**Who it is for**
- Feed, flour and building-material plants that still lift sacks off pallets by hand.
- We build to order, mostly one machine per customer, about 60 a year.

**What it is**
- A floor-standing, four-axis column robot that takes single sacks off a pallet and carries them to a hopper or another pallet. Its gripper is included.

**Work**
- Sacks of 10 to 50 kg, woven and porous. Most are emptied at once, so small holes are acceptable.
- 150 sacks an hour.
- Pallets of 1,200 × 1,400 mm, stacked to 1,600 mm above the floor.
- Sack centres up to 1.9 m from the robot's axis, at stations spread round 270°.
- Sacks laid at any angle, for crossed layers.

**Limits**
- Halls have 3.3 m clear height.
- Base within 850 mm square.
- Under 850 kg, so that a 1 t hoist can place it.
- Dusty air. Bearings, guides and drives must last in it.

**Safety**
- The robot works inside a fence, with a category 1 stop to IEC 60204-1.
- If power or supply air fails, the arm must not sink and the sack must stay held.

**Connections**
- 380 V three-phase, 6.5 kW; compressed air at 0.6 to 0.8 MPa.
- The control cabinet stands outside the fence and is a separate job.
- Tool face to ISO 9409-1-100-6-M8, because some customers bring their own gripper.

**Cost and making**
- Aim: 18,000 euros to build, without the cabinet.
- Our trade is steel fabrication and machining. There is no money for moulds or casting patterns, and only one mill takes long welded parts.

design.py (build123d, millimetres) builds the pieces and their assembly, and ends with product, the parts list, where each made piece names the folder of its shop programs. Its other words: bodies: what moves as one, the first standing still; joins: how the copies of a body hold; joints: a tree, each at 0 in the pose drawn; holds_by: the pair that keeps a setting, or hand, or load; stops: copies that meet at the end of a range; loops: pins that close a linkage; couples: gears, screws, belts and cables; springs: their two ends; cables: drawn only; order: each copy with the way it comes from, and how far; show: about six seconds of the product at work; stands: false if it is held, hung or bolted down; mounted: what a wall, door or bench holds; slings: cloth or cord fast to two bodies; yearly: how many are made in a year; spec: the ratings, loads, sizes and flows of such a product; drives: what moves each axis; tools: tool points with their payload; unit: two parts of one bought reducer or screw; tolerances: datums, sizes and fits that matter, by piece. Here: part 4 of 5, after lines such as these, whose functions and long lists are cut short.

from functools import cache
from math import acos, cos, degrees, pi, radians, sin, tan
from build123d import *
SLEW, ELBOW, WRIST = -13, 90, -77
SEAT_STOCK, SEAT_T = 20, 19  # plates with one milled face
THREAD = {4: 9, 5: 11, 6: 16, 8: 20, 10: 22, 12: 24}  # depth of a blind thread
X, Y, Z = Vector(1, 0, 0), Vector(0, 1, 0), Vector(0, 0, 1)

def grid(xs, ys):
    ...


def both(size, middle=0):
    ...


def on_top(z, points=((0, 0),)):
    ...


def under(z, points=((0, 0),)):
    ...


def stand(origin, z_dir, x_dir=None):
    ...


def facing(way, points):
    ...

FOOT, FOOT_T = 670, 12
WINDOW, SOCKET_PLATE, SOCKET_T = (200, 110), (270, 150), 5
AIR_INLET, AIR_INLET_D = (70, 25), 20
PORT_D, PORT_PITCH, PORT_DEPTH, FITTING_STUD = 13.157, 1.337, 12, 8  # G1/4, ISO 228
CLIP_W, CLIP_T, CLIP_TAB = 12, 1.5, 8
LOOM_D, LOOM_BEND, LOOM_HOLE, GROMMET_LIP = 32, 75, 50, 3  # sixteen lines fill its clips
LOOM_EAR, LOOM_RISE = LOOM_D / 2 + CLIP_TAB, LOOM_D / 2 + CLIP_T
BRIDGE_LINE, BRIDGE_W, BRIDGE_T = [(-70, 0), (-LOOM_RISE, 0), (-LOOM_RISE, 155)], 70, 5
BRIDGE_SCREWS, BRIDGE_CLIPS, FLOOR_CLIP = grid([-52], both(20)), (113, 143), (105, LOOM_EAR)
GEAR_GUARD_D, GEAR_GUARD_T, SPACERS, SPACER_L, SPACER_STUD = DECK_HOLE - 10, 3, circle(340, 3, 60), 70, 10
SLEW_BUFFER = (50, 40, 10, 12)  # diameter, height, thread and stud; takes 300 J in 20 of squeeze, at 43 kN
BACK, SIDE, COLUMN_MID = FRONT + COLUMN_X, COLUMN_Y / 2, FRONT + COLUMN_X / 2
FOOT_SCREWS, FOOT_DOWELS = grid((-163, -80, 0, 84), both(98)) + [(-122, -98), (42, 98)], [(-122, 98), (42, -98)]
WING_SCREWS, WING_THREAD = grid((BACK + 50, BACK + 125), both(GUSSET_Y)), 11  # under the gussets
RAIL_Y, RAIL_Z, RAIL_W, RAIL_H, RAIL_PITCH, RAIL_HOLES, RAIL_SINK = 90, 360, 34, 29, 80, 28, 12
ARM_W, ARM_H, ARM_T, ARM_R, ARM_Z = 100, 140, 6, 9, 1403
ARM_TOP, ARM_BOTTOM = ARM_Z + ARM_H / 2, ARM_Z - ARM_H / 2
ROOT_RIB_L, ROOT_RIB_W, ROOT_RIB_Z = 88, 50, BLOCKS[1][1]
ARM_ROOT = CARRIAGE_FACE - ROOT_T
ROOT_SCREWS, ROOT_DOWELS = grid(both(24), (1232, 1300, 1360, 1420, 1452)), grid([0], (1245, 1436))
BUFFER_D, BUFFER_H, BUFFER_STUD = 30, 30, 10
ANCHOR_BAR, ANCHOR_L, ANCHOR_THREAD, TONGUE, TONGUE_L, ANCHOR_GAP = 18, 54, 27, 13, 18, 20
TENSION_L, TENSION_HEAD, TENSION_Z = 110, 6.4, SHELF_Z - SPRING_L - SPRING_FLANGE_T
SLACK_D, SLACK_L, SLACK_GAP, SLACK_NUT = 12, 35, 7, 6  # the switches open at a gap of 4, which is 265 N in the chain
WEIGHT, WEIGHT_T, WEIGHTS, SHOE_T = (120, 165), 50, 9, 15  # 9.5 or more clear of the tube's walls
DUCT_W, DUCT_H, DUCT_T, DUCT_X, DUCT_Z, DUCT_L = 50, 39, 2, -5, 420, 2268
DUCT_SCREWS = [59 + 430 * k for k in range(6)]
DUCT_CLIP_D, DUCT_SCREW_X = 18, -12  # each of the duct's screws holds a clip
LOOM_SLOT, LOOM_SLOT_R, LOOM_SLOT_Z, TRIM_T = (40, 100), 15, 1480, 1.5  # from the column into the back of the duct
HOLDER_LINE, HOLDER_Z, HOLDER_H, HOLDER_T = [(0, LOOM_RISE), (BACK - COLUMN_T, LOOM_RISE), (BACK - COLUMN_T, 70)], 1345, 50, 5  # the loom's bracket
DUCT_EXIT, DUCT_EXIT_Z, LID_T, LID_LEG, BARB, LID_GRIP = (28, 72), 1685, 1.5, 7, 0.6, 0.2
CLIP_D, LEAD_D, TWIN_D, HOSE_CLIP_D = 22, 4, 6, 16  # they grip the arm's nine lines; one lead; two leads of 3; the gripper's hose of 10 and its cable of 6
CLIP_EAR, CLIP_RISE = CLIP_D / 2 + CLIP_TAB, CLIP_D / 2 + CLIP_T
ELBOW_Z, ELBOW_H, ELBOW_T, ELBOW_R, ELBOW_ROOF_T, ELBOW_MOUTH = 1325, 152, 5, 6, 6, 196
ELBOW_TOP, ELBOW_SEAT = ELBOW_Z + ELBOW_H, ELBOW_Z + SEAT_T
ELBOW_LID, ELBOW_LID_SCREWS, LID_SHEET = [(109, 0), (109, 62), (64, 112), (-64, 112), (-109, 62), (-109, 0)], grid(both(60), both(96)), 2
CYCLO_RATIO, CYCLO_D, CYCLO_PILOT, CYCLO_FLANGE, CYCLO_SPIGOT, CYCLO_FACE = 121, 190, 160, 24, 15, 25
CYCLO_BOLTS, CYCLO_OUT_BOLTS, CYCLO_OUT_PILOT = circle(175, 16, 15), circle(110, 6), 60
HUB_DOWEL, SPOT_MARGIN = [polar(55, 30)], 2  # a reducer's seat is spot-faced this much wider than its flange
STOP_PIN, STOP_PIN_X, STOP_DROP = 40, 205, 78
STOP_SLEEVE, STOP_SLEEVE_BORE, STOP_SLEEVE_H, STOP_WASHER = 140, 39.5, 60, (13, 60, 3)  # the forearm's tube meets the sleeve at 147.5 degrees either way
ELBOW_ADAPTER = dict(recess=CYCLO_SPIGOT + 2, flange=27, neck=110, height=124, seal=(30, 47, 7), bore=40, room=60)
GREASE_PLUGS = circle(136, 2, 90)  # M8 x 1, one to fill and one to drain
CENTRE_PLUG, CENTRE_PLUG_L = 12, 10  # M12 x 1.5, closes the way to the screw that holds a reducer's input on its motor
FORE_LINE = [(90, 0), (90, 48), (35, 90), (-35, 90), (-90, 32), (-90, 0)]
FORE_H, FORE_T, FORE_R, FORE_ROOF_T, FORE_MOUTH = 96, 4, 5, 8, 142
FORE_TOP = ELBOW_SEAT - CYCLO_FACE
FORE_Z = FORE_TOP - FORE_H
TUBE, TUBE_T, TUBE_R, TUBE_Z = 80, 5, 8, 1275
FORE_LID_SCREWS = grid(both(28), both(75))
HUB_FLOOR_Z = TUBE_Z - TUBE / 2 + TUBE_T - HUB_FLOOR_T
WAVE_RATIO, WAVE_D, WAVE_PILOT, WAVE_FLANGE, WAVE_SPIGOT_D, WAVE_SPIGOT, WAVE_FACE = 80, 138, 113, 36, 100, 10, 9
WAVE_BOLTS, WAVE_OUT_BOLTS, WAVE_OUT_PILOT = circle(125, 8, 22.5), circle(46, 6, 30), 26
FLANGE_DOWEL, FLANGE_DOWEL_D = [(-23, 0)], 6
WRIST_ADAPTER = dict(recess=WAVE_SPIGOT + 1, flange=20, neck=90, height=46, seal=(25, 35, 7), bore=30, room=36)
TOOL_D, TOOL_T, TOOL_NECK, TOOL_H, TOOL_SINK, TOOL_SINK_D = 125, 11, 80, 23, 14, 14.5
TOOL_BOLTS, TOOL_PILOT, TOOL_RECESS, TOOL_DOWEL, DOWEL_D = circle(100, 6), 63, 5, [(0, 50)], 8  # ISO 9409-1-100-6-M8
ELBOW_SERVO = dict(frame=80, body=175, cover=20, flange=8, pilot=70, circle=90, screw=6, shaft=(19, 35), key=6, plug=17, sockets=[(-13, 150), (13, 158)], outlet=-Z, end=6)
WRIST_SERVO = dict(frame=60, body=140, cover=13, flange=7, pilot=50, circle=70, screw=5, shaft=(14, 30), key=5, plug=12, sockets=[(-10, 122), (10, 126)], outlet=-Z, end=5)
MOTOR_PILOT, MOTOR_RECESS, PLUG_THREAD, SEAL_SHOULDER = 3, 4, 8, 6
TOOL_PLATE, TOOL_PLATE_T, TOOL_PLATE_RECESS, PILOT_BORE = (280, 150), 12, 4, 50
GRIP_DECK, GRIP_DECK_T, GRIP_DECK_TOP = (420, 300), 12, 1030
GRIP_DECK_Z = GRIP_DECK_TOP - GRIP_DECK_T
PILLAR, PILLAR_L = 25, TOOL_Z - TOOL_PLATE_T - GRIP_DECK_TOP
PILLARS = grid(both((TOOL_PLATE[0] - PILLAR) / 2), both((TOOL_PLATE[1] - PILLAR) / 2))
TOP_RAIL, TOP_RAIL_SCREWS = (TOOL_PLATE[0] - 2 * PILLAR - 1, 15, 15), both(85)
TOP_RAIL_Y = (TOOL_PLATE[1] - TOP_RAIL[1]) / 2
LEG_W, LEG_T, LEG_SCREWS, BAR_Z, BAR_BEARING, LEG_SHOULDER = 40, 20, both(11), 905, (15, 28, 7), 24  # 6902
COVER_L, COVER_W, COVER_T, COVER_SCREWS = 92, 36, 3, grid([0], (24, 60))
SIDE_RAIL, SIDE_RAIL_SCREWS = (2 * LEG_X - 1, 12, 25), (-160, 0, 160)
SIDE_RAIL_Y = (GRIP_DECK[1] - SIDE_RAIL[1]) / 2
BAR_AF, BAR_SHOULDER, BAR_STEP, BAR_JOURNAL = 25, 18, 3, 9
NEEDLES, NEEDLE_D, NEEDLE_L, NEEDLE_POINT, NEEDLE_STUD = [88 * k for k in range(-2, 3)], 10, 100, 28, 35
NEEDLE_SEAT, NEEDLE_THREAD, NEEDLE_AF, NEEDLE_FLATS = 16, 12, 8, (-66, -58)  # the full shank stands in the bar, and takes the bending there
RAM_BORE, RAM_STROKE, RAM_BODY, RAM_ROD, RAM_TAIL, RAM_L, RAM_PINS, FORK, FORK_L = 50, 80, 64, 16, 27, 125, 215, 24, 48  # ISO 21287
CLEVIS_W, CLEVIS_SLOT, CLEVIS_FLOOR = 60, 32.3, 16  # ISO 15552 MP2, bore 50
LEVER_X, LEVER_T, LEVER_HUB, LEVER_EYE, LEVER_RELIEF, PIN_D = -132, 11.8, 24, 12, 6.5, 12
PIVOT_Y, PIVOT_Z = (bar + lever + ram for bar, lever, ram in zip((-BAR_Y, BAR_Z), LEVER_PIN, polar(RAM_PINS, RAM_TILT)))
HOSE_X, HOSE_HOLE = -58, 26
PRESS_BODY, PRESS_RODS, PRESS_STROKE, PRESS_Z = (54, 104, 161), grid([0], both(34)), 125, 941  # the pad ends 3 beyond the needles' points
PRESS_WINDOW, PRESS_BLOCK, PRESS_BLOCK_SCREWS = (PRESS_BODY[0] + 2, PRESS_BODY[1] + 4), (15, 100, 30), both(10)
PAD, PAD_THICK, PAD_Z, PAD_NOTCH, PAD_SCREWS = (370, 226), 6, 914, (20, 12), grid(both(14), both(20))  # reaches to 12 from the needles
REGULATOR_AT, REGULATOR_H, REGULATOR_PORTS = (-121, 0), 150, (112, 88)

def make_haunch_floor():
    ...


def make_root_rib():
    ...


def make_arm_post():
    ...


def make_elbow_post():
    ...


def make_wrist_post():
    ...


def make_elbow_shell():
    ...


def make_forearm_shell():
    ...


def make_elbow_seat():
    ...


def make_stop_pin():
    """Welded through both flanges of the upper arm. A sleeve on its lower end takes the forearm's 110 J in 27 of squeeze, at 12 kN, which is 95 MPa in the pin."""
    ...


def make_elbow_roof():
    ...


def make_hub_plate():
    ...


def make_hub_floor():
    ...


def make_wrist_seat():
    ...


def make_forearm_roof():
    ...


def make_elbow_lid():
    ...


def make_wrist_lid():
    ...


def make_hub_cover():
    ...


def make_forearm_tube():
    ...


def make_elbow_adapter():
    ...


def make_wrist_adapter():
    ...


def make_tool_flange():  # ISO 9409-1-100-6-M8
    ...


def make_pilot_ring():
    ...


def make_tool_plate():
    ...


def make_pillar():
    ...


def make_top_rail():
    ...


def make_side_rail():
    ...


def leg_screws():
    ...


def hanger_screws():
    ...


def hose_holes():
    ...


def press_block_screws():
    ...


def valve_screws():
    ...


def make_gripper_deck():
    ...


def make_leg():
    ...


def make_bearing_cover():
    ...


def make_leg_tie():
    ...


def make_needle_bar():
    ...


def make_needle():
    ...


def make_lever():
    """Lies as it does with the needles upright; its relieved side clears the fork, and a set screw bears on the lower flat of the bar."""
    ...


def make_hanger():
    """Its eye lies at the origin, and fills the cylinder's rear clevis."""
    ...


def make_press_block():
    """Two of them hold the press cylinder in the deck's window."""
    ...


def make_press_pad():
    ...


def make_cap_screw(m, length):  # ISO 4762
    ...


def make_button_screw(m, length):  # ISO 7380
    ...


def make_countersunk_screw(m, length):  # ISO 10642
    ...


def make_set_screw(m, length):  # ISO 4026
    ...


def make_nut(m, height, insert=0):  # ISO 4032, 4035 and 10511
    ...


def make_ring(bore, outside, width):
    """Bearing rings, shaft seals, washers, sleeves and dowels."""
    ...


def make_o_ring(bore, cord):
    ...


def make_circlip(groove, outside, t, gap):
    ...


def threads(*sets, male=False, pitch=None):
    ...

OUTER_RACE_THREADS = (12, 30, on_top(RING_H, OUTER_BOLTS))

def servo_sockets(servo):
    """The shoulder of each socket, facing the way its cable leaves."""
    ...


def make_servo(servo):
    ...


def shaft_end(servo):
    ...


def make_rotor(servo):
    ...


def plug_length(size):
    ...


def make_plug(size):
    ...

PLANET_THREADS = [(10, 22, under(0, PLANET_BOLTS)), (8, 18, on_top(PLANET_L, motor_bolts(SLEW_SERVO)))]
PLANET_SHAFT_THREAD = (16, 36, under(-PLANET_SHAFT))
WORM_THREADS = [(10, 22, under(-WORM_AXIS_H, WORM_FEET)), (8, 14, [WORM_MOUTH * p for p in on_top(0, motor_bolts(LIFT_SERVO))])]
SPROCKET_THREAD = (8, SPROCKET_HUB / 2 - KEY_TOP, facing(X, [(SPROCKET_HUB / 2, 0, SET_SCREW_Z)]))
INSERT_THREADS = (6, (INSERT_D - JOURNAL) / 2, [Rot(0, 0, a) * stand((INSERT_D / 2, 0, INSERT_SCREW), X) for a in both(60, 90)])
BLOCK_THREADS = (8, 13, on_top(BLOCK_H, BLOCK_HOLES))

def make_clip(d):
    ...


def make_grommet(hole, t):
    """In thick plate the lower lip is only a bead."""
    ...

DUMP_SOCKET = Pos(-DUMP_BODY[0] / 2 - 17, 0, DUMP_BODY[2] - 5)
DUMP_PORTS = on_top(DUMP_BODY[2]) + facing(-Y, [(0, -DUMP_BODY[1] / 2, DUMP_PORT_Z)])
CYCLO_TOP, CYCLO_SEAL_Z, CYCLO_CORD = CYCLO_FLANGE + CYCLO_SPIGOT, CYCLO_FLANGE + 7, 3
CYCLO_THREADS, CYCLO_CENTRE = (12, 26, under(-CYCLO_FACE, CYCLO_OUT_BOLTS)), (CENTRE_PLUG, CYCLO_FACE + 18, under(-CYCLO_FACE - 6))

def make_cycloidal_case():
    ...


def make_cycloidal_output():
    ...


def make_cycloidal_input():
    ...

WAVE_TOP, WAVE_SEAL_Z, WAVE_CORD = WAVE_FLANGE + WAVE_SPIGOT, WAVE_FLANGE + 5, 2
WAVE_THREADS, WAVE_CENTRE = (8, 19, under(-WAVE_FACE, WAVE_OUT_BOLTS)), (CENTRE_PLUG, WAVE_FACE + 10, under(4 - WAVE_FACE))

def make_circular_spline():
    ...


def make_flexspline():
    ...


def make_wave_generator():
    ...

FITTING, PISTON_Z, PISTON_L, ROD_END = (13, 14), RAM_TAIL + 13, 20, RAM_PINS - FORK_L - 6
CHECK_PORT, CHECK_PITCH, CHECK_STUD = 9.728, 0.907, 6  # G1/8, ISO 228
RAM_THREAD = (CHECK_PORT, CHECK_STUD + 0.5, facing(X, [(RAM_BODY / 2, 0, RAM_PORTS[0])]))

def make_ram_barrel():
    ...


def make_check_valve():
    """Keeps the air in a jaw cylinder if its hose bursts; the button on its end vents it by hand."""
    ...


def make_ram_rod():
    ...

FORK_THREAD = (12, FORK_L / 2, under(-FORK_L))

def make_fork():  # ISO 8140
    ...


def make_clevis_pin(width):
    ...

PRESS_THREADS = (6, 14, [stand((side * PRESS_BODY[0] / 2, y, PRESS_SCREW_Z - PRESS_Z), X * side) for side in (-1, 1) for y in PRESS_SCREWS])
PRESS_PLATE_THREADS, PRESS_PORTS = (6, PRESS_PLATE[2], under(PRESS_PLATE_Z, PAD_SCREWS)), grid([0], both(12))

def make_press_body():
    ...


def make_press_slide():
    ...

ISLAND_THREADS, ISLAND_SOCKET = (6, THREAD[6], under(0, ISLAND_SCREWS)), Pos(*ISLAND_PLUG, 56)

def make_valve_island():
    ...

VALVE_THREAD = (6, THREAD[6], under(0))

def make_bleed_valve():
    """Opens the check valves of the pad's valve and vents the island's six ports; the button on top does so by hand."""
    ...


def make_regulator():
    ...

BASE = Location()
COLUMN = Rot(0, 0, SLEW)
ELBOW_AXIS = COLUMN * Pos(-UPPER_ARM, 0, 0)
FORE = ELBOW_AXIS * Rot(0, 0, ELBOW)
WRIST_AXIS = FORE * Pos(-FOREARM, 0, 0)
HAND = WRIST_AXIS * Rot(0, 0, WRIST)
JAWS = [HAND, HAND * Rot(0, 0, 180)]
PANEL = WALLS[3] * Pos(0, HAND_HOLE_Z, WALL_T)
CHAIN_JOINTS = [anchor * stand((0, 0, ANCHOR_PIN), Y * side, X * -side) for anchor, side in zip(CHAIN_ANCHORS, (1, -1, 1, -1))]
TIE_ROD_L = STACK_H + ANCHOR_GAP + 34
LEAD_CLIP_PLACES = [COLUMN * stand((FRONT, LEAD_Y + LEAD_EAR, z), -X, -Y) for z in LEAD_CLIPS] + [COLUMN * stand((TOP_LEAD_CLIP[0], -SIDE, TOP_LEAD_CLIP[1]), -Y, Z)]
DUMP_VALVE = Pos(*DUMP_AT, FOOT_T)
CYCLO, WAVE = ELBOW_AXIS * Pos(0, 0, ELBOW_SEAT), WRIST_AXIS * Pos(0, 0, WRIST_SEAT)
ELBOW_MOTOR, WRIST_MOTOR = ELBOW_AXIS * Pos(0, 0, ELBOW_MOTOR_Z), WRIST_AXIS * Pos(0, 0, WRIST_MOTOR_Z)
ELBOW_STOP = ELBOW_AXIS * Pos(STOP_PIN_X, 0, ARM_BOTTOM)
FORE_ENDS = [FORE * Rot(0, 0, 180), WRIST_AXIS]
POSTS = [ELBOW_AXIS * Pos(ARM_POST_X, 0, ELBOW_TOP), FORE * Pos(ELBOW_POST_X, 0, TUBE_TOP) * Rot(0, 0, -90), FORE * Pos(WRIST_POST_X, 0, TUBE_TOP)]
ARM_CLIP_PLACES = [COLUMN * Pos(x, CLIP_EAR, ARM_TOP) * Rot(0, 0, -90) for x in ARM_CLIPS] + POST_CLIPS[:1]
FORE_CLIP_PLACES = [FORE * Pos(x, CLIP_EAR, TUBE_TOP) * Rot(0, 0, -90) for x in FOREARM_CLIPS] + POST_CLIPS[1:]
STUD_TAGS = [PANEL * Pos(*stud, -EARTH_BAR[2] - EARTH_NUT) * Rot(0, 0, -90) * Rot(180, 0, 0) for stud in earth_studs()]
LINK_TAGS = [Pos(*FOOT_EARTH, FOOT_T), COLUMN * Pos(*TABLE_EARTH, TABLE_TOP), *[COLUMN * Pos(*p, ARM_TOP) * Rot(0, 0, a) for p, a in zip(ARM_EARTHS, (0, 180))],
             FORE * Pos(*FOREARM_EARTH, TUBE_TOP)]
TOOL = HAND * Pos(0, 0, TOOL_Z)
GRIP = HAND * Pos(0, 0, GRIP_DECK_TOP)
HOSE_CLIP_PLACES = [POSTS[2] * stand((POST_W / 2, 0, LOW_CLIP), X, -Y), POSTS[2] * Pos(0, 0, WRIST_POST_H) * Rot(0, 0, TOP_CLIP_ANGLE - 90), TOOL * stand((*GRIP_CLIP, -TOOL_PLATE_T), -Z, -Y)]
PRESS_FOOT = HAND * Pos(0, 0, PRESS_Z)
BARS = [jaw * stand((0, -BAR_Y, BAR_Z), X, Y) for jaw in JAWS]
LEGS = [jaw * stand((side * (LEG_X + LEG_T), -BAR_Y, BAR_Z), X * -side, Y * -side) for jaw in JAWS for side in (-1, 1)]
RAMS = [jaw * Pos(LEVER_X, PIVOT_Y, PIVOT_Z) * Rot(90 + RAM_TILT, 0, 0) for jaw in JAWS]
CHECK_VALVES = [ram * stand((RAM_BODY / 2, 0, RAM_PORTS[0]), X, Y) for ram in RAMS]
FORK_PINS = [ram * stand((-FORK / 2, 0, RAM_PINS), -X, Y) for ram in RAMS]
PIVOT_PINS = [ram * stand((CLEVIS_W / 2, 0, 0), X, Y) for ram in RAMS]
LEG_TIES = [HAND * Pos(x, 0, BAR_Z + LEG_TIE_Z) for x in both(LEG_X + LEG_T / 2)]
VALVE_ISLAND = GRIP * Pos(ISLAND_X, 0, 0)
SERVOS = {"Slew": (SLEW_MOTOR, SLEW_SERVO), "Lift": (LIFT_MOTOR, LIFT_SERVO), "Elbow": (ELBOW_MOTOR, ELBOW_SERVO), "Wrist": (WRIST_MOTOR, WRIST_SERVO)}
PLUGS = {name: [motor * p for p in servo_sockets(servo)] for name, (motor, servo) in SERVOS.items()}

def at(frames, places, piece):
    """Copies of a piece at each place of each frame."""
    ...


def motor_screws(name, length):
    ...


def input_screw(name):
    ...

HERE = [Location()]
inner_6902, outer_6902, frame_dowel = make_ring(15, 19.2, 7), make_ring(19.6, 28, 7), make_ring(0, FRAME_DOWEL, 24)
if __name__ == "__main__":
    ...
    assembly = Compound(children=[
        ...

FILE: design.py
        COLUMN * stand((ARM_ROOT, 0, ARM_BOTTOM), Y, -X) * make_haunch_floor(),  # Haunch floor-1
        *at(COLUMN, [stand((ARM_ROOT, side * ARM_W / 2, ROOT_RIB_Z + side * ARM_T / 2), Z * -side, -X) for side in (-1, 1)], make_root_rib()),  # Root rib
        *at(ELBOW_AXIS * Pos(0, 0, ELBOW_Z + ELBOW_H / 2), on_top(0) + under(0), make_elbow_shell()),  # Elbow shell
        ELBOW_AXIS * Pos(0, 0, ELBOW_Z) * make_elbow_seat(),  # Elbow seat-1
        ELBOW_STOP * make_stop_pin(),  # Stop pin-1
        *at(ELBOW_STOP, on_top(-STOP_DROP), make_ring(STOP_SLEEVE_BORE, STOP_SLEEVE, STOP_SLEEVE_H)),  # Stop sleeve
        *at(ELBOW_STOP, under(-STOP_DROP), make_ring(*STOP_WASHER)),  # Stop washer
        *at(ELBOW_STOP, under(-STOP_DROP - STOP_WASHER[2]), make_cap_screw(12, 20)),  # Stop screw
        ELBOW_AXIS * Pos(0, 0, ELBOW_TOP - ELBOW_ROOF_T) * make_elbow_roof(),  # Elbow roof-1
        POSTS[0] * make_arm_post(),  # Arm post-1
        *at(ARM_CLIP_PLACES + FORE_CLIP_PLACES, HERE, make_clip(CLIP_D)),  # Cable clip
        *at(ARM_CLIP_PLACES + FORE_CLIP_PLACES, on_top(2 * CLIP_T), make_button_screw(5, 10)),  # Clip screw
        *at(HOSE_CLIP_PLACES, HERE, make_clip(HOSE_CLIP_D)),  # Hose clip
        *at(HOSE_CLIP_PLACES, on_top(2 * CLIP_T), make_button_screw(5, 10)),  # Hose clip screw

        CYCLO * make_cycloidal_case(),  # Cycloidal case-1
        CYCLO * Rot(0, 0, ELBOW) * make_cycloidal_output(),  # Cycloidal output-1
        CYCLO * make_cycloidal_input(),  # Cycloidal input-1
        *at(CYCLO, on_top(CYCLO_SEAL_Z), make_o_ring(155, CYCLO_CORD)),  # Elbow O-ring
        *at(CYCLO, on_top(CYCLO_FLANGE), make_elbow_adapter()),  # Elbow adapter
        *at(CYCLO, on_top(CYCLO_FLANGE + ELBOW_ADAPTER["recess"]), make_ring(*ELBOW_ADAPTER["seal"])),  # Elbow seal
        *at(CYCLO, on_top(CYCLO_FLANGE + ELBOW_ADAPTER["flange"], GREASE_PLUGS), make_set_screw(8, 8)),  # Grease plug
        *at(CYCLO, on_top(CYCLO_FLANGE + ELBOW_ADAPTER["flange"], CYCLO_BOLTS), make_cap_screw(8, 65)),  # Cycloidal screw
        ELBOW_AXIS * Pos(0, 0, ELBOW_TOP) * make_elbow_lid(),  # Elbow lid-1
        *at(ELBOW_AXIS, on_top(ELBOW_TOP + LID_SHEET, ELBOW_LID_SCREWS), make_button_screw(4, 8)),  # Elbow lid screw
        ELBOW_MOTOR * make_servo(ELBOW_SERVO),  # Elbow motor-1
        ELBOW_MOTOR * make_rotor(ELBOW_SERVO),  # Elbow rotor-1
        *motor_screws("Elbow", 20),  # Elbow motor screw
        *input_screw("Elbow"),  # Elbow input screw
        *at(CYCLO * Rot(0, 0, ELBOW), CYCLO_CENTRE[2], make_set_screw(CENTRE_PLUG, CENTRE_PLUG_L)),  # Elbow plug
        *at(PLUGS["Elbow"], HERE, make_plug(17)),  # Plug M17

        FORE * stand((-FORE_LINE[0][0], 0, TUBE_Z), -X, -Y) * make_forearm_tube(),  # Forearm tube-1
        *at(FORE_ENDS, on_top(FORE_Z + FORE_H / 2) + under(FORE_Z + FORE_H / 2), make_forearm_shell()),  # Forearm shell
        FORE_ENDS[0] * Pos(0, 0, FORE_TOP - SEAT_T) * make_hub_plate(),  # Hub plate-1
        FORE_ENDS[1] * Pos(0, 0, FORE_Z) * make_wrist_seat(),  # Wrist seat-1
        FORE_ENDS[0] * Pos(0, 0, HUB_FLOOR_Z) * make_hub_floor(),  # Hub floor-1
        FORE_ENDS[1] * Pos(0, 0, FORE_TOP - FORE_ROOF_T) * make_forearm_roof(),  # Forearm roof-1
        POSTS[1] * make_elbow_post(),  # Elbow post-1
        POSTS[2] * make_wrist_post(),  # Wrist post-1
        *at(FORE_ENDS[0], on_top(FORE_TOP - 12, HUB_DOWEL), frame_dowel),  # Hub dowel
        *at(FORE, under(FORE_TOP - SEAT_T, CYCLO_OUT_BOLTS), make_cap_screw(12, 40)),  # Hub screw
        FORE_ENDS[0] * Pos(0, 0, HUB_FLOOR_Z - LID_SHEET) * make_hub_cover(),  # Hub cover-1
        WRIST_AXIS * Pos(0, 0, FORE_TOP) * make_wrist_lid(),  # Wrist lid-1
        *at(FORE, under(HUB_FLOOR_Z - LID_SHEET, FORE_LID_SCREWS), make_button_screw(4, 8)),  # Hub cover screw
        *at(WRIST_AXIS, on_top(FORE_TOP + LID_SHEET, FORE_LID_SCREWS), make_button_screw(4, 8)),  # Wrist lid screw

        WAVE * make_circular_spline(),  # Circular spline-1
        WAVE * Rot(0, 0, WRIST) * make_flexspline(),  # Flexspline-1
        WAVE * make_wave_generator(),  # Wave generator-1
        *at(WAVE, on_top(WAVE_SEAL_Z), make_o_ring(97, WAVE_CORD)),  # Wrist O-ring
        *at(WAVE, on_top(WAVE_FLANGE), make_wrist_adapter()),  # Wrist adapter
        *at(WAVE, on_top(WAVE_FLANGE + WRIST_ADAPTER["recess"]), make_ring(*WRIST_ADAPTER["seal"])),  # Wrist seal
        *at(WAVE, on_top(WAVE_FLANGE + WRIST_ADAPTER["flange"], WAVE_BOLTS), make_cap_screw(6, 70)),  # Strain wave screw

        WRIST_MOTOR * make_servo(WRIST_SERVO),  # Wrist motor-1
        WRIST_MOTOR * make_rotor(WRIST_SERVO),  # Wrist rotor-1
        *motor_screws("Wrist", 20),  # Wrist motor screw
        *input_screw("Wrist"),  # Wrist input screw
        *at(WAVE * Rot(0, 0, WRIST), WAVE_CENTRE[2], make_set_screw(CENTRE_PLUG, CENTRE_PLUG_L)),  # Wrist plug
        *at(PLUGS["Wrist"] + [VALVE_ISLAND * ISLAND_SOCKET, DUMP_VALVE * DUMP_SOCKET], HERE, make_plug(12)),  # Plug M12
        TOOL * make_tool_flange(),  # Tool flange-1
        *at(TOOL, on_top(TOOL_H - 8, FLANGE_DOWEL), make_ring(0, FLANGE_DOWEL_D, 16)),  # Flange dowel
        *at(TOOL, under(TOOL_SINK, WAVE_OUT_BOLTS), make_cap_screw(8, 25)),  # Tool flange screw

        *at(TOOL, on_top(-TOOL_PLATE_RECESS), make_pilot_ring()),  # Pilot ring
        *at(TOOL, on_top(-TOOL_PLATE_T + 2, TOOL_DOWEL), make_ring(0, DOWEL_D, 18)),  # Dowel
        *at(TOOL, on_top(-TOOL_PLATE_T), make_tool_plate()),  # Tool plate
        *at(TOOL, under(-TOOL_PLATE_T, TOOL_BOLTS), make_cap_screw(8, 20)),  # Tool screw
        *at(TOOL, on_top(-TOOL_PLATE_T, grid([0], both(TOP_RAIL_Y))), make_top_rail()),  # Top rail
        *at(TOOL, on_top(0, grid(TOP_RAIL_SCREWS, both(TOP_RAIL_Y))), make_cap_screw(6, 25)),  # Top rail screw
        *at(GRIP, on_top(0, PILLARS), make_pillar()),  # Pillar
        *at(GRIP, under(-GRIP_DECK_T, PILLARS) + on_top(PILLAR_L + TOOL_PLATE_T, PILLARS), make_cap_screw(8, 25)),  # Pillar screw
        *at(GRIP, on_top(-GRIP_DECK_T), make_gripper_deck()),  # Gripper deck
        *at(GRIP, on_top(-GRIP_DECK_T, hose_holes()), make_grommet(HOSE_HOLE, GRIP_DECK_T)),  # Hose bush
        *at(GRIP, on_top(-GRIP_DECK_T, grid([0], both(SIDE_RAIL_Y))), make_side_rail()),  # Side rail
        *at(LEGS, HERE, make_leg()),  # Leg
        *at(LEGS, on_top(-COVER_T), make_bearing_cover()),  # Bearing cover
        *at(LEGS, under(-COVER_T, COVER_SCREWS), make_button_screw(4, 10)),  # Bearing cover screw
        *at(LEG_TIES, HERE, make_leg_tie()),  # Leg tie
        *at(LEG_TIES, [stand((0, side * GRIP_DECK[1] / 2, 0), Y * side) for side in (-1, 1)], make_cap_screw(6, 55)),  # Leg tie screw
        *at(JAWS, [Pos(LEVER_X, PIVOT_Y, PIVOT_Z)], make_hanger()),  # Hanger
        *at(GRIP, on_top(0, hanger_screws()), make_cap_screw(8, 30)),  # Hanger screw
        *at(GRIP, on_top(0, grid(SIDE_RAIL_SCREWS, both(SIDE_RAIL_Y)) + press_block_screws() + leg_screws()), make_cap_screw(6, 25)),  # Deck screw
        *at(LEGS, on_top(LEG_T - BAR_BEARING[2]), inner_6902),  # Bar bearing inner
        *at(LEGS, on_top(LEG_T - BAR_BEARING[2]), outer_6902),  # Bar bearing outer
        *at(BARS, HERE, make_needle_bar()),  # Needle bar
        *at(BARS, facing(Y, [(0, -BAR_AF / 2, z) for z in NEEDLES]), make_needle()),  # Needle
        *at(BARS, facing(Y, [(0, BAR_AF / 2, z) for z in NEEDLES]), make_nut(6, 5.2, 1.8)),  # Needle nut
        *at(BARS, on_top(LEVER_X - LEVER_T / 2), make_lever()),  # Lever
        *at(BARS, facing(-Y, [(0, -BAR_AF / 2 - 10, LEVER_X)]), make_set_screw(6, 10)),  # Lever screw
        *at(RAMS, HERE, make_ram_barrel()),  # Cylinder barrel
        *at(RAMS, HERE, make_ram_rod()),  # Cylinder rod
        *at(CHECK_VALVES, HERE, make_check_valve()),  # Check valve
        *at(RAMS, on_top(ROD_END), make_nut(12, 6)),  # Fork nut
        *at(RAMS, on_top(RAM_PINS), make_fork()),  # Fork
        *at(FORK_PINS, HERE, make_clevis_pin(FORK)),  # Clevis pin
        *at(PIVOT_PINS, HERE, make_clevis_pin(CLEVIS_W)),  # Pivot pin
        *at([pin * Pos(0, 0, -width) for pins, width in ((FORK_PINS, FORK), (PIVOT_PINS, CLEVIS_W)) for pin in pins], on_top(-1.3), make_circlip(9, 18.5, 1.1, 7.6)),  # Pin clip
        PRESS_FOOT * make_press_body(),  # Press cylinder-1
        PRESS_FOOT * make_press_slide(),  # Press slide-1
        *at(HAND, on_top(GRIP_DECK_Z, grid(both((PRESS_BODY[0] + PRESS_BLOCK[0]) / 2), [0])), make_press_block()),  # Press block
        *at(PRESS_FOOT, [p * Pos(0, 0, PRESS_BLOCK[0]) for p in PRESS_THREADS[2]], make_cap_screw(6, 25)),  # Press block screw
        VALVE_ISLAND * make_valve_island(),  # Valve island-1
        *at(GRIP, on_top(0, [REGULATOR_AT]), make_regulator()),  # Regulator
        *at(GRIP, on_top(0, valve_screws()[-1:]), make_bleed_valve()),  # Bleed valve
        *at(GRIP, under(-GRIP_DECK_T, valve_screws()), make_cap_screw(6, 25)),  # Valve screw
        *at(HAND, on_top(PAD_Z), make_press_pad()),  # Press pad
        *at(HAND, under(PAD_Z, PAD_SCREWS), make_countersunk_screw(6, 16)),  # Pad screw
    ])


# The pieces: the body that carries each copy, and what the piece is
STEEL, SHEET, C45, ALLOY = "mild steel S235", "steel DC01", "steel C45", "aluminium 6061-T6"
STAINLESS, FREE_CUTTING = "stainless steel 304", "stainless steel 303"
BLACK, RED, YELLOW, PALE = "#2b2f35 paint", "#cf2415 paint", "#e09612 paint", "#c9c7bf paint"
OXIDE, ZINC, SILVER, MOTOR_BLACK = "blackened steel", "zinc steel", "aluminium", "#1d2229 paint"
SIDES = ("near", "far")


def made(body, count, material, finish, **more):
    return body, count, {"material": material, "finish": finish, **more}


def bought(body, count, name, finish=None, material=None, grams=None, **more):
    given = {"bought": name, "finish": finish, "material": material, "grams": grams, **more}
    return body, count, {word: value for word, value in given.items() if value is not None}


def per_jaw(part, each=1):
    return [f"{side} {part}" for side in SIDES for _ in range(each)]


def socket_threads(size, places):
    return threads((size, PLUG_THREAD, [p * Pos(0, 0, PLUG_THREAD) for p in places]), male=True, pitch=1)


def servo_pieces(name, body, rating, grams):
    servo = SERVOS[name][1]
    return {f"{name} motor": bought(body, 1, rating, MOTOR_BLACK, "aluminium", 0.7 * grams, threads=socket_threads(servo["plug"], servo_sockets(servo))),
            f"{name} rotor": bought(f"{name.lower()} rotor", 1, rating, "steel", "steel", 0.3 * grams, threads=threads(*shaft_end(servo)) or None)}


def plugs(size, bodies, grams):
    return bought(bodies, len(bodies), f"keyed round plug M{size}", "black plastic", "zinc", grams, threads=threads((size, PLUG_THREAD + 1, under(0)), pitch=1))


def centre_thread(centre):
    return threads((CENTRE_PLUG, CENTRE_PLUG_L + 2, centre[2]), pitch=1.5)


def centre_plug(body):
    return bought(body, 1, "taper plug DIN 906 M12 x 1.5", ZINC, "steel", 6, threads=threads((CENTRE_PLUG, CENTRE_PLUG_L, on_top(0)), male=True, pitch=1.5))


SLEWING_RING, GUIDE = "four-point slewing ring bearing 616 x 56, sealed, inner teeth m5 z92", "linear guide size 35, rail 2240 with low square blocks"
PLANETARY, WORM_GEAR = "planetary gearbox size 142, 28:1, 600 N m, shaft 40 in tapered roller bearings for 12 kN at 70 from the flange", "worm gearbox size 75, 20:1, 210 N m"
CYCLOIDAL, STRAIN_WAVE = "cycloidal reducer size 40, 121:1, 412 N m, with main bearings", "strain wave reducer size 32, 80:1, 118 N m, with crossed-roller bearing"
RAM, PRESS = "compact air cylinder 50 x 80 ISO 21287, with rear clevis MP2 and a reed switch at each end", "guided air cylinder 32 x 125, with reed switch"
FLANGE_UNIT, CONNECTING_LINK = "self-aligning flanged bearing unit UCFL205", "connecting link 10B-1 with spring clip"
INDUCTIVE = "flat inductive sensor 32 x 20 x 8, range 7 mm, 24 V PNP"
LINKS, LOOM_BODIES = ["base", "column", "carriage", "carriage", "forearm"], ["base"] * 3 + ["column"] * 2
ANCHOR_BODIES = ["anchor 1", "anchor 2"]
CHAIN_BODIES, HOSE_BODIES = ANCHOR_BODIES + ["counterweight"] * 2, ["forearm", "forearm", "gripper"]
CLIP_BODIES = ["carriage"] * len(ARM_CLIP_PLACES) + ["forearm"] * len(FORE_CLIP_PLACES)

PIECES = {
    "Foot plate": made("base", 1, STEEL, BLACK),
    "Base wall": made("base", 3, STEEL, BLACK),
    "Socket wall": made("base", 1, STEEL, BLACK),
    "Base rib": made("base", 8, STEEL, BLACK),
    "Base deck": made("base", 1, STEEL, BLACK),
    "Stop post": made("base", 1, STEEL, BLACK),
    "Sensor post": made("base", 1, STEEL, BLACK),
    "Sensor shim": made(["base", "column", "column"], 3, SHEET, ZINC),
    "Home sensor": bought("base", 1, f"{INDUCTIVE}, normally open", "dark grey plastic", "ABS", 30),
    "Sensor screw": bought(["base"] * 2 + ["column"] * 4, 6, "ISO4762 M3x12"),
    "Gland": bought("base", 1, "GLAND M16", "dark grey plastic"),
    "Cable bridge": made("base", 1, STEEL, ZINC),
    "Bridge screw": bought("base", 2, "ISO4762 M6x12"),
    "Grommet": bought("column", 1, "cable grommet for a hole of 50 in 3 mm sheet", "black rubber", "rubber EPDM", 7),
    "Loom clip": bought(LOOM_BODIES, 5, "rubber-lined P-clip 32, DIN 3016", "black plastic", "steel", 16),
    "Loom clip screw": bought(LOOM_BODIES, 5, "ISO7380 M5x10"),
    "Socket plate": made("base", 1, STEEL, ZINC),
    "Socket plate screw": bought("base", 4, "ISO4762 M6x12"),
    "Socket": bought("base", 2, "keyed industrial socket size 16B with modular inserts, bulkhead housing, to 500 V 35 A", "grey paint", "aluminium", 260),
    "Socket screw": bought("base", 8, "ISO4762 M4x10"),
    "Air inlet": bought("base", 1, "bulkhead air coupling for 10 mm hose", "nickel", "brass", 70, threads=threads((AIR_INLET_D, 25, on_top(0)), male=True, pitch=1.5)),
    "Air inlet nut": bought("base", 1, "ISO4035 M20x1.5"),
    "Dump valve": bought("base", 1, "shut-off and dump valve 3/2 G1/4, normally closed, 24 V 2 W, with soft start, position switch and silencer", "#33363b plastic", "aluminium", 450,
                         threads=threads((PORT_D, PORT_DEPTH, DUMP_PORTS), pitch=PORT_PITCH) + socket_threads(12, [DUMP_SOCKET])),
    "Air fitting": bought("base", 2, "push-in fitting G1/4 for 10 mm hose", "nickel", "brass", 18, threads=threads((PORT_D, FITTING_STUD, on_top(0)), male=True, pitch=PORT_PITCH)),
    "Dump valve screw": bought("base", 2, "ISO4762 M5x12"),
    "Earth bar": made("base", 1, "copper", "tin"),
    "Earth bolt": bought("base", len(STUD_TAGS), "ISO4017 M5x25"),
    "Earth nut": bought("base", 2 * len(STUD_TAGS), "ISO4032 M5"),
    "Earth terminal": bought(["base"] * len(STUD_TAGS) + LINKS, len(STUD_TAGS + LINK_TAGS), "ring terminal DIN 46234 5-6", "tin", "copper", 1.5),
    "Lock washer": bought(["base"] * len(STUD_TAGS) + LINKS, len(STUD_TAGS + LINK_TAGS), "serrated lock washer DIN 6798 A 5.3", ZINC, "steel", 0.3),
    "Earth screw": bought(LINKS, len(LINKS), "ISO7380 M5x10"),
    "Inner race": bought("base", 1, SLEWING_RING, "steel", "steel", 21000),
    "Inner race screw": bought("base", 20, "ISO4762 M12x50"),

    "Outer race": bought("column", 1, SLEWING_RING, "steel", "steel", 22000, threads=threads(OUTER_RACE_THREADS)),
    "Turntable": made("column", 1, STEEL, RED),
    "Turntable bolt": bought("column", 20, "ISO4017 M12x45", ZINC),
    "Blanking plug": bought("column", 2, "rubber blanking plug for a hole of 25", "#cf2415 rubber", "rubber EPDM", 4),
    "Turntable dowel": bought("column", 3, "ISO2338 10x24"),
    "Ring guard": made("column", 2, SHEET, PALE),
    "Guard screw": bought("column", 8, "ISO7380 M5x10", ZINC),
    "Striker": made("column", 1, STEEL, RED),
    "Striker dowel": bought("column", 2, "hardened dowel ISO 8734 16 x 60", "steel", "steel", 94),
    "Striker screw": bought("column", 2, "ISO4762 M12x70"),
    "Slew buffer": bought("column", 2, "solid polyurethane buffer 50 x 40, 90 Shore A, with stud M10", "#d8481c plastic", "polyurethane", 120, threads=threads((*SLEW_BUFFER[2:], on_top(0)), male=True)),
    "Column foot": made("column", 1, STEEL, RED),
    "Foot screw": bought("column", len(FOOT_SCREWS), "ISO4762 M12x30"),
    "Wing screw": bought("column", len(WING_SCREWS), "ISO4762 M8x25"),
    "Column tube": made("column", 1, STEEL, RED),
    "Rail pad": made("column", 2, STEEL, RED),
    "Rear gusset": made("column", 2, STEEL, RED),
    "Foot gusset": made("column", 2, STEEL, RED),
    "Lifting lug": made("column", 2, STEEL, RED),
    "Stop lug": made("column", 1, STEEL, RED),
    "Collar": made("column", 1, STEEL, RED),
    "Buffer": bought("column", 2, "polyurethane buffer 30 x 30 with stud M8", "#d8481c plastic", "polyurethane", 35, threads=threads((8, BUFFER_STUD, on_top(0)), male=True)),
    "Rail": bought("column", 2, GUIDE, "steel", "steel", 14100),
    "Rail screw": bought("column", 2 * RAIL_HOLES, "ISO4762 M8x30"),
    "Guide bar": made("column", 2, C45, "steel"),
    "Guide bar screw": bought("column", 2, "ISO4762 M8x30"),
    "Hatch cover": made("column", 2, STEEL, RED),
    "Hatch screw": bought("column", 8, "ISO7380 M5x12", ZINC),
    "Limit switch": bought("column", 2, f"{INDUCTIVE}, normally closed", "dark grey plastic", "ABS", 30),
    "Lead clip": bought("column", len(LEAD_CLIP_PLACES), "P-clip 4", "light grey plastic", "PA6", 1),
    "Lead clip screw": bought("column", len(LEAD_CLIP_PLACES), "ISO7380 M5x10"),
    "Loom bush": bought("column", 1, "cable bush for a hole of 50 in 25 mm plate", "black rubber", "rubber EPDM", 18),
    "Loom bracket": made("column", 1, STEEL, ZINC),
    "Loom bracket screw": bought("column", 2, "ISO7380 M6x16", ZINC),
    "Edge trim": bought("column", 1, "edge trim for a wall of 10, 255 long", "black rubber", "rubber EPDM", 7),
    "Grease nipple": bought("column", 1, "grease nipple DIN 71412 A M6", ZINC, "steel", 3, threads=threads((6, 6, on_top(0)), male=True)),
    "Spacer": bought("column", 3, "hexagon spacer M6 x 70, male and female", ZINC, "steel", 46,
                     threads=threads((6, SPACER_STUD, on_top(0)), male=True) + threads((6, THREAD[6], on_top(SPACER_L)))),
    "Gear guard": made("column", 1, STEEL, ZINC),
    "Gear guard screw": bought("column", 3, "ISO4762 M6x12"),

    "Drive plate": made("column", 1, STEEL, RED),
    "Drive plate screw": bought("column", 4, "ISO4762 M10x35"),
    "Planetary case": bought("column", 1, PLANETARY, "#8d9094 paint", "steel", 9500, threads=threads(*PLANET_THREADS)),
    "Planetary bolt": bought("column", 4, "ISO10642 M10x30"),
    "Planet carrier": bought("slew pinion", 1, PLANETARY, "steel", "steel", 4500, threads=threads(PLANET_SHAFT_THREAD)),
    "Pinion": made("slew pinion", 1, "alloy steel 42CrMo4", OXIDE),
    "Pinion washer": made("slew pinion", 1, "structural steel S355", OXIDE),
    "Pinion screw": bought("slew pinion", 1, "ISO4762 M16x35"),
    "Sun shaft": bought("slew rotor", 1, PLANETARY, "steel", "steel", 1000),
    **servo_pieces("Slew", "column", "AC servo motor 130 frame, 400 V 2.3 kW, 15 N m, 1500 rpm, absolute encoder, 24 V spring brake 16 N m", 13000),
    "Slew motor screw": bought("column", 4, "ISO4762 M8x25"),
    "Plug M23": plugs(23, ["column"] * 4, 110),

    "Head plate": made("column", 1, STEEL, RED),
    "Head screw": bought("column", 6, "ISO4762 M8x30", ZINC),
    "Worm case": bought("column", 1, WORM_GEAR, "#9aa0a4 paint", "aluminium", 4500, threads=threads(*WORM_THREADS)),
    "Worm case screw": bought("column", 4, "ISO4762 M10x30"),
    "Worm wheel": bought("lift shaft", 1, WORM_GEAR, "steel", "steel", 3200),
    "Worm": bought("lift rotor", 1, WORM_GEAR, "steel", "steel", 1300),
    **servo_pieces("Lift", "column", "AC servo motor 130 frame, 400 V 3 kW, 14.3 N m, 2000 rpm, absolute encoder, 24 V spring brake 10 N m", 14000),
    "Lift motor screw": bought("column", 4, "ISO4762 M8x25"),
    "Lift shaft": made("lift shaft", 1, C45, OXIDE),
    "Key": bought("lift shaft", 2, "parallel key DIN 6885 A 8 x 7 x 56", "steel", "steel", 24),
    "Shaft cap": made("lift shaft", 1, C45, OXIDE),
    "Shaft cap screw": bought("lift shaft", 1, "ISO10642 M10x25", OXIDE),
    "Sprocket": bought("lift shaft", 2, "sprocket 10B-1, 20 teeth, hardened, bore 30 with keyway", OXIDE, "steel", 1100, threads=threads(SPROCKET_THREAD)),
    "Sprocket screw": bought("lift shaft", 2, "ISO4026 M8x16"),
    "Pedestal": made("column", 1, STEEL, ZINC),
    "Pedestal screw": bought("column", 2, "ISO4762 M10x30"),
    "Lift bearing inner": bought("lift shaft", 1, FLANGE_UNIT, "steel", "steel", 110, threads=threads(INSERT_THREADS)),
    "Lift bearing outer": bought("column", 1, FLANGE_UNIT, "#4a4e52 paint", "cast iron", 530),
    "Bearing set screw": bought("lift shaft", 2, "ISO4026 M6x6"),
    "Bearing washer": bought("column", 2, "ISO7089 M12"),
    "Bearing bolt": bought("column", 2, "ISO4017 M12x35"),
    "Chain keeper": made("column", 2, STEEL, ZINC),
    "Keeper screw": bought("column", 4, "ISO4762 M5x12"),

    "Weight shoe": made("counterweight", 2, "acetal (POM)", "white plastic"),
    "Weight": made("counterweight", WEIGHTS, STEEL, BLACK),
    "Tie rod": bought("counterweight", 2, f"ROD M10x{TIE_ROD_L}"),
    "Tie rod nut": bought("counterweight", 2, "ISO7040 M10"),
    "Tension bolt": bought(ANCHOR_BODIES, 2, f"ISO4017 M10x{TENSION_L}"),
    "Spring seat": made(ANCHOR_BODIES, 2, C45, OXIDE),
    "Anchor spring": made("carriage", 2, "spring steel", "steel"),
    "Stop nut": bought(ANCHOR_BODIES, 2, "ISO7040 M10"),
    "Anchor nut": bought(CHAIN_BODIES + ["counterweight"] * 2, 6, "ISO4032 M10"),
    "Chain anchor": made(CHAIN_BODIES, 4, C45, OXIDE, threads=threads((10, ANCHOR_THREAD, under(0)))),
    "Connecting link": bought(CHAIN_BODIES, 4, CONNECTING_LINK, OXIDE, "steel", 10),
    "Link plate": bought(CHAIN_BODIES, 4, CONNECTING_LINK, OXIDE, "steel", 5),
    "Sensor bracket": made("carriage", 1, STEEL, ZINC),
    "Sensor bracket screw": bought("carriage", 2, "ISO4762 M5x12"),
    "Slack switch": bought("carriage", 2, "inductive switch M12 x 1, 35 long, range 4 mm, 24 V PNP, normally closed", "nickel", "brass", 20,
                           threads=threads((SLACK_D, SLACK_L, on_top(0)), male=True, pitch=1)),
    "Switch nut": bought("carriage", 4, "ISO4035 M12x1"),
    "Twin clip": bought("carriage", 1, "P-clip 6", "light grey plastic", "PA6", 1),
    "Twin clip screw": bought("carriage", 1, "ISO7380 M5x10"),
    "Switch flag": made("carriage", 1, STEEL, ZINC),
    "Flag screw": bought("carriage", 2, "ISO4762 M5x12"),

    "Bellows frame": made(["carriage", "column"], 2, STEEL, BLACK),
    "Bellows": bought("carriage", 1, "pleated way cover 276 x 62, 44 pleats, closed 180, open 2100", "#23272d fabric", "fabric", 1400),
    "Bellows screw": bought(["carriage"] * 4 + ["column"] * 4, 8, "ISO4762 M4x16"),
    "Duct": made("column", 1, "PVC", "#dedbd0 plastic"),
    "Duct clip": bought("column", len(DUCT_SCREWS), "P-clip 18", "light grey plastic", "PA6", 3),
    "Duct screw": bought("column", len(DUCT_SCREWS), "ISO7380 M5x12"),
    "Duct lid": made("column", 1, "PVC", "#dedbd0 plastic", flexible=True),
    "Drag chain": bought("carriage", 1, "drag chain 60 x 20, bend radius 55, with three separators and end tongues", "#23272d plastic", "PA6", 600, flexible=True),
    "Relief clip": bought(["column", "carriage"], 2, "rubber-lined P-clip 22, DIN 3016", "black plastic", "steel", 12),
    "Drag chain screw": bought("column", 3, "ISO7380 M5x12"),
    "Drag chain end screw": bought("carriage", 3, "ISO7380 M5x16"),
    "Drag chain nut": bought("carriage", 3, "ISO7040 M5"),
    "Chain bracket": made("carriage", 1, STEEL, PALE),
    "Bracket screw": bought("carriage", 2, "ISO4762 M6x16"),

    "Rail block": bought("carriage", 4, GUIDE, "#4a4e52 paint", "steel", 1150, threads=threads(BLOCK_THREADS)),
    "Carriage plate": made("carriage", 1, STEEL, YELLOW),
    "Block screw": bought("carriage", 16, "ISO4762 M8x30", OXIDE),
    "Shelf": made("carriage", 1, STEEL, YELLOW),
    "Root plate": made("carriage", 1, STEEL, YELLOW),
    "Root dowel": bought("carriage", 2, "ISO2338 10x24"),
    "Root screw": bought("carriage", len(ROOT_SCREWS), "ISO4762 M12x30"),
    "Upper arm tube": made("carriage", 1, STEEL, YELLOW),
    "Haunch cheek": made("carriage", 2, STEEL, YELLOW),
    "Haunch floor": made("carriage", 1, STEEL, YELLOW),
    "Root rib": made("carriage", 2, STEEL, YELLOW),
    "Elbow shell": made("carriage", 2, STEEL, YELLOW),
    "Elbow seat": made("carriage", 1, STEEL, YELLOW),
    "Stop pin": made("carriage", 1, "structural steel S355", YELLOW),
    "Stop sleeve": bought("carriage", 1, "cellular polyurethane buffer sleeve 140 x 60, 500 kg/m3, to stretch over a pin of 40", "black rubber", "polyurethane rubber", 420),
    "Stop washer": bought("carriage", 1, "fender washer 13 x 60 x 3", ZINC, "steel", 63),
    "Stop screw": bought("carriage", 1, "ISO4762 M12x20"),
    "Elbow roof": made("carriage", 1, STEEL, YELLOW),
    "Arm post": made("carriage", 1, STEEL, YELLOW),
    "Cable clip": bought(CLIP_BODIES, len(CLIP_BODIES), "P-clip 22", "light grey plastic", "PA6", 3.5),
    "Clip screw": bought(CLIP_BODIES, len(CLIP_BODIES), "ISO7380 M5x10"),
    "Hose clip": bought(HOSE_BODIES, 3, "P-clip 16", "light grey plastic", "PA6", 2.5),
    "Hose clip screw": bought(HOSE_BODIES, 3, "ISO7380 M5x10"),

    "Cycloidal case": bought("carriage", 1, CYCLOIDAL, OXIDE, "steel", 3300),
    "Cycloidal output": bought("forearm", 1, CYCLOIDAL, "steel", "steel", 6000, threads=threads(CYCLO_THREADS) + centre_thread(CYCLO_CENTRE)),
    "Cycloidal input": bought("elbow rotor", 1, CYCLOIDAL, "steel", "steel", 700),
    "Elbow O-ring": bought("carriage", 1, "ORING 155x3", material="rubber NBR"),
    "Elbow adapter": made("carriage", 1, ALLOY, "#23272d aluminium"),
    "Elbow seal": bought("carriage", 1, "shaft seal 30 x 47 x 7", "black rubber", "rubber NBR", 12),
    "Grease plug": bought("carriage", 2, "taper plug DIN 906 M8 x 1", ZINC, "steel", 2.5, threads=threads((8, 8, on_top(0)), male=True, pitch=1)),
    "Cycloidal screw": bought("carriage", 16, "ISO4762 M8x65"),
    "Elbow lid": made("carriage", 1, SHEET, YELLOW),
    "Elbow lid screw": bought("carriage", 4, "ISO7380 M4x8"),
    **servo_pieces("Elbow", "carriage", "AC servo motor 80 frame, 230 V 750 W, 2.4 N m, 3000 rpm, absolute encoder, 24 V brake", 3700),
    "Elbow motor screw": bought("carriage", 4, "ISO4762 M6x20"),
    "Elbow input screw": bought("elbow rotor", 1, "ISO4762 M6x20"),
    "Elbow plug": centre_plug("forearm"),
    "Plug M17": plugs(17, ["carriage"] * 2, 45),

    "Forearm tube": made("forearm", 1, STEEL, YELLOW),
    "Forearm shell": made("forearm", 4, STEEL, YELLOW),
    "Hub plate": made("forearm", 1, STEEL, YELLOW),
    "Wrist seat": made("forearm", 1, STEEL, YELLOW),
    "Hub floor": made("forearm", 1, STEEL, YELLOW),
    "Forearm roof": made("forearm", 1, STEEL, YELLOW),
    "Elbow post": made("forearm", 1, STEEL, YELLOW),
    "Wrist post": made("forearm", 1, STEEL, YELLOW),
    "Hub dowel": bought("forearm", 1, "ISO2338 10x24"),
    "Hub screw": bought("forearm", 6, "ISO4762 M12x40"),
    "Hub cover": made("forearm", 1, SHEET, YELLOW),
    "Wrist lid": made("forearm", 1, SHEET, YELLOW),
    "Hub cover screw": bought("forearm", 4, "ISO7380 M4x8"),
    "Wrist lid screw": bought("forearm", 4, "ISO7380 M4x8"),

    "Circular spline": bought("forearm", 1, STRAIN_WAVE, "steel", "steel", 2000),
    "Flexspline": bought("gripper", 1, STRAIN_WAVE, "steel", "steel", 900, threads=threads(WAVE_THREADS) + centre_thread(WAVE_CENTRE)),
    "Wave generator": bought("wrist rotor", 1, STRAIN_WAVE, "steel", "steel", 400),
    "Wrist O-ring": bought("forearm", 1, "ORING 97x2", material="rubber NBR"),
    "Wrist adapter": made("forearm", 1, ALLOY, "#23272d aluminium"),
    "Wrist seal": bought("forearm", 1, "shaft seal 25 x 35 x 7", "black rubber", "rubber NBR", 7),
    "Strain wave screw": bought("forearm", 8, "ISO4762 M6x70"),
    **servo_pieces("Wrist", "forearm", "AC servo motor 60 frame, 230 V 400 W, 1.27 N m, 3000 rpm, absolute encoder, 24 V brake", 1900),
    "Wrist motor screw": bought("forearm", 4, "ISO4762 M5x20"),
    "Wrist input screw": bought("wrist rotor", 1, "ISO4762 M5x20"),
    "Wrist plug": centre_plug("gripper"),
    "Plug M12": plugs(12, ["forearm", "forearm", "gripper", "base"], 20),
    "Tool flange": made("gripper", 1, C45, OXIDE),
    "Flange dowel": bought("gripper", 1, "ISO2338 6x16"),
    "Tool flange screw": bought("gripper", 6, "ISO4762 M8x25"),

    "Pilot ring": made("gripper", 1, C45, OXIDE),
    "Dowel": bought("gripper", 1, "ISO2338 8x18"),
    "Tool plate": made("gripper", 1, ALLOY, SILVER),
    "Tool screw": bought("gripper", 6, "ISO4762 M8x20"),
    "Top rail": made("gripper", 2, ALLOY, SILVER),
    "Top rail screw": bought("gripper", 4, "ISO4762 M6x25"),
    "Pillar": made("gripper", 4, ALLOY, SILVER),
    "Pillar screw": bought("gripper", 8, "ISO4762 M8x25"),
    "Gripper deck": made("gripper", 1, ALLOY, SILVER),
    "Hose bush": bought("gripper", 4, "cable bush for a hole of 26 in 12 mm plate", "black rubber", "rubber EPDM", 6),
    "Side rail": made("gripper", 2, ALLOY, SILVER),
    "Leg": made("gripper", 4, ALLOY, SILVER),
    "Bearing cover": made("gripper", 4, ALLOY, SILVER),
    "Bearing cover screw": bought("gripper", 8, "ISO7380 M4x10"),
    "Leg tie": made("gripper", 2, ALLOY, SILVER),
    "Leg tie screw": bought("gripper", 4, "ISO4762 M6x55"),
    "Hanger": made("gripper", 2, STAINLESS, "stainless steel"),
    "Hanger screw": bought("gripper", 4, "ISO4762 M8x30"),
    "Deck screw": bought("gripper", 18, "ISO4762 M6x25"),
    "Bar bearing inner": bought(per_jaw("jaw", 2), 4, "BEARING 6902"),
    "Bar bearing outer": bought("gripper", 4, "BEARING 6902"),
    "Needle bar": made(per_jaw("jaw"), 2, FREE_CUTTING, "stainless steel"),
    "Needle": made(per_jaw("jaw", 5), 10, "stainless steel 420", "stainless steel", threads=threads((6, NEEDLE_THREAD, on_top(NEEDLE_STUD)), male=True)),
    "Needle nut": bought(per_jaw("jaw", 5), 10, "ISO7040 M6"),
    "Lever": made(per_jaw("jaw"), 2, STAINLESS, "stainless steel"),
    "Lever screw": bought(per_jaw("jaw"), 2, "ISO4026 M6x10"),
    "Cylinder barrel": bought(per_jaw("barrel"), 2, RAM, "#6f7378 aluminium", "aluminium", 1000, threads=threads(RAM_THREAD, pitch=CHECK_PITCH)),
    "Cylinder rod": bought(per_jaw("rod"), 2, RAM, "chrome", "steel", 260, threads=threads((12, 22, on_top(ROD_END + 22)), male=True, pitch=1.25)),
    "Check valve": bought(per_jaw("barrel"), 2, "piloted check valve G1/8 with swivel elbow for 8 mm hose, 4 mm pilot port and hand button", "nickel", "brass", 50,
                          threads=threads((CHECK_PORT, CHECK_STUD, on_top(0)), male=True, pitch=CHECK_PITCH)),
    "Fork nut": bought(per_jaw("rod"), 2, "ISO4035 M12x1.25"),
    "Fork": bought(per_jaw("rod"), 2, "rod fork ISO 8140 M12 x 1.25", ZINC, "steel", 130, threads=threads(FORK_THREAD, pitch=1.25)),
    "Clevis pin": bought(per_jaw("rod"), 2, "clevis pin 12 x 28 with groove", ZINC, "steel", 30),
    "Pivot pin": bought(per_jaw("barrel"), 2, "clevis pin 12 x 64 with groove", ZINC, "steel", 62),
    "Pin clip": bought(per_jaw("rod") + per_jaw("barrel"), 4, "DIN6799 9"),
    "Press cylinder": bought("gripper", 1, PRESS, SILVER, "aluminium", 1900, threads=threads(PRESS_THREADS)),
    "Press slide": bought("pad", 1, PRESS, "chrome", "steel", 1300, threads=threads(PRESS_PLATE_THREADS)),
    "Press block": made("gripper", 2, ALLOY, SILVER),
    "Press block screw": bought("gripper", 4, "ISO4762 M6x25"),
    "Valve island": bought("gripper", 1, "valve island IO-Link class B, three 5/3 valves 24 V 1 W with one-way throttles, the jaws' two vented in the middle and the pad's with piloted check valves, pressure switch and five sensor inputs", "#33363b plastic", "aluminium", 900,
                           threads=threads(ISLAND_THREADS) + socket_threads(12, [ISLAND_SOCKET])),
    "Regulator": bought("gripper", 1, "miniature air regulator G1/4, 1 MPa, foot mounted", SILVER, "aluminium", 160, threads=threads(VALVE_THREAD)),
    "Bleed valve": bought("gripper", 1, "residual pressure valve for the island, 24 V 1 W, with pressure switch, hand button and silencer", "#33363b plastic", "aluminium", 90, threads=threads(VALVE_THREAD)),
    "Valve screw": bought("gripper", 6, "ISO4762 M6x25"),
    "Press pad": made("pad", 1, ALLOY, "#23272d aluminium"),
    "Pad screw": bought("pad", 4, "ISO10642 M6x16"),
}


def copies(*names):
    """A piece's name stands for all its copies; (name, 1, 2) for some."""
    found = []
    for name, *numbers in (n if isinstance(n, tuple) else (n,) for n in names):
        found += [name] if name not in PIECES else [f"{name}-{k}" for k in numbers or range(1, PIECES[name][1] + 1)]
    return found


def bodies():
    found = {}
    for name, (body, count, _) in PIECES.items():
        for copy, carrier in zip(copies(name), body if isinstance(body, list) else [body] * count):
            found.setdefault(carrier, []).append(copy)
    return found


def point(frame, *p):
    return (frame * Pos(*p)).position


def way(frame, v):
    return point(frame, *v) - frame.position


def joined(kind, some, others):
    return [[a, b, kind] for a in copies(some) for b in copies(others)]


def paired(kind, some, others):
    return [[a, b, kind] for a, b in zip(copies(some), copies(others))]


def hinge(name, on, moves, frame, axis=Z, **more):
    return {"name": name, "type": "hinge", "on": on, "moves": moves, "at": frame.position, "axis": way(frame, axis), **more}


def slide(name, on, moves, frame, axis, limits):
    return {"name": name, "type": "slide", "on": on, "moves": moves, "at": frame.position, "axis": way(frame, axis), "range": limits}


def put(*names, frame=BASE, side=Z, travel=80):
    return {"put": copies(*names), "from": way(frame, side), "travel": travel}


def put_round(*names, moves):
    """Comes in round a corner of the column."""
    return {"put": copies(*names), "path": [way(COLUMN, move) for move in moves]}


def each(name, frames, side=Z, travel=80, count=1, first=1):
    """One step for each frame, with the next copies of a piece."""
    return [put((name, *range(first + k * count, first + (k + 1) * count)), frame=frame, side=side, travel=travel) for k, frame in enumerate(frames)]


def group(name, *steps):
    return {"group": name, "steps": list(steps)}


def motor_steps(name):
    frame = SERVOS[name][0]
    return put(f"{name} motor", f"{name} rotor", frame=frame, travel=120), put(f"{name} motor screw", frame=frame, travel=260)


def link_steps(k):
    joint = CHAIN_JOINTS[k - 1]
    return [{"put": copies((name, k)), "path": [way(joint, Z * out), way(COLUMN, X * -120)]} for name, out in (("Connecting link", -16.4), ("Link plate", 4))]


# Cable routes
def corners(body, frame, radius, *points):
    return [(body, point(frame, *p), radius) for p in points]

def laid(route, offset=(0, 0), side=None):
    """Points and directions along a route with rounded corners, for a cable at this offset from the middle of its loom."""
    headings = [(b[1] - a[1]).normalized() for a, b in zip(route, route[1:])]
    across = side or Plane(route[0][1], z_dir=headings[0]).x_dir
    spot = lambda body, p, heading, across: [body, p + across * offset[0] + heading.cross(across) * offset[1], heading]
    through = [spot(*route[0][:2], headings[0], across)]
    for (body, p, radius), before, after in zip(route[1:], headings, headings[1:]):
        if before.cross(after).length < 1e-6:
            through.append(spot(body, p, before, across))
            continue
        angle, pivot = before.get_angle(after), Axis((0, 0, 0), before.cross(after))
        inward = pivot.direction.cross(before) * radius
        centre = p - before * (radius * tan(radians(angle) / 2)) + inward
        for turn in (0, angle / 2, angle) if angle > 40 else (0, angle):
            step = spot(body, centre - inward.rotate(pivot, turn), before.rotate(pivot, turn), across.rotate(pivot, turn))
            through += [step] if (step[1] - through[-1][1]).length > 2 else []
        across = across.rotate(pivot, angle)
    return through + [spot(*route[-1][:2], headings[-1], across)]


def cable(d, *runs, finish="black rubber"):
    return {"d": d, "finish": finish, "through": [step for run in runs for step in run]}


def from_panel(x, y, depth=22):
    return [["base", point(PANEL, x, y, SOCKET_T - depth), way(PANEL, -Z)]]


def before_plug(body, plug, size, radius, lead):
    return corners(body, plug, radius, (0, 0, plug_length(size) + lead), (0, 0, plug_length(size)))


# Where each line lies in the clips of the loom, of the duct and of the arm, and across the drag chain
IN_LOOM = {"slew power": (2.5, -10), "slew encoder": (-6.5, -10.5), "column earth": (10, -9.5), "lower limit": (-11.5, -8), "lift power": (10, -2), "lift encoder": (8.5, 9),
           "upper limit": (13, 5), "hose": (-5, -0.5), "elbow power": (-3.5, 12), "elbow encoder": (2, 8.5), "arm earth": (-3, 6.5), "gripper": (-12.5, -3),
           "wrist power": (-9.5, 8), "wrist encoder": (2.5, 2.5), "slack 1": (-8.5, -6), "slack 2": (3, 13)}
IN_DUCT = {"power": (3.5, 0), "encoder": (-5.5, 0), "limit": (-2.5, -5.5), "earth": (-2.5, 5.5)}
ON_ARM = {"slack 1": (-9, -2), "slack 2": (-8.5, 4), "arm earth": (-7.5, 1), "gripper": (-5.5, -4.5), "wrist encoder": (-4, 6.8), "elbow encoder": (-2, 1),
          "wrist power": (0.5, -7.4), "elbow power": (2.5, 7), "hose": (5.9, -1)}
IN_DRAG_CHAIN = dict(zip(ON_ARM, [*grid([-26.5], both(1.5)), *grid((-23, -16, -9.5, -3, 5.5, 12.5, 23), [0])]))
LOOM_SIDE, ACROSS_CHAIN = Vector(0, sin(radians(SLEW)), cos(radians(SLEW))), way(COLUMN, X)
LOOM_FLOOR, LOOM_Y, LOOM_Z, DUCT_BEND, WINDOW_Z = FOOT_T + LOOM_RISE, -SIDE - (DUCT_T + DUCT_H) / 2, ARM_TOP + CLIP_RISE, 60, DUCT_EXIT_Z + 6
DUCT_EYE = (DUCT_SCREW_X + DUCT_CLIP_D / 2 + CLIP_TAB, -SIDE - DUCT_T - DUCT_CLIP_D / 2 - CLIP_T)
# The loom stands straight on the slew axis, clamped twice at each end with the slew in mid-range. Its 1,160 free take 165 degrees either way at 142 a metre, in cable that bears 360.
UP_THE_AXIS = (corners("base", BASE, LOOM_BEND, (FLOOR_CLIP[0] + 20, 0, LOOM_FLOOR), (0, 0, LOOM_FLOOR), (0, 0, FOOT_T + BRIDGE_LINE[-1][1]))
               + corners("column", COLUMN, LOOM_BEND, (0, 0, HOLDER_Z - HOLDER_H / 2), (0, 0, LOOM_SLOT_Z)))
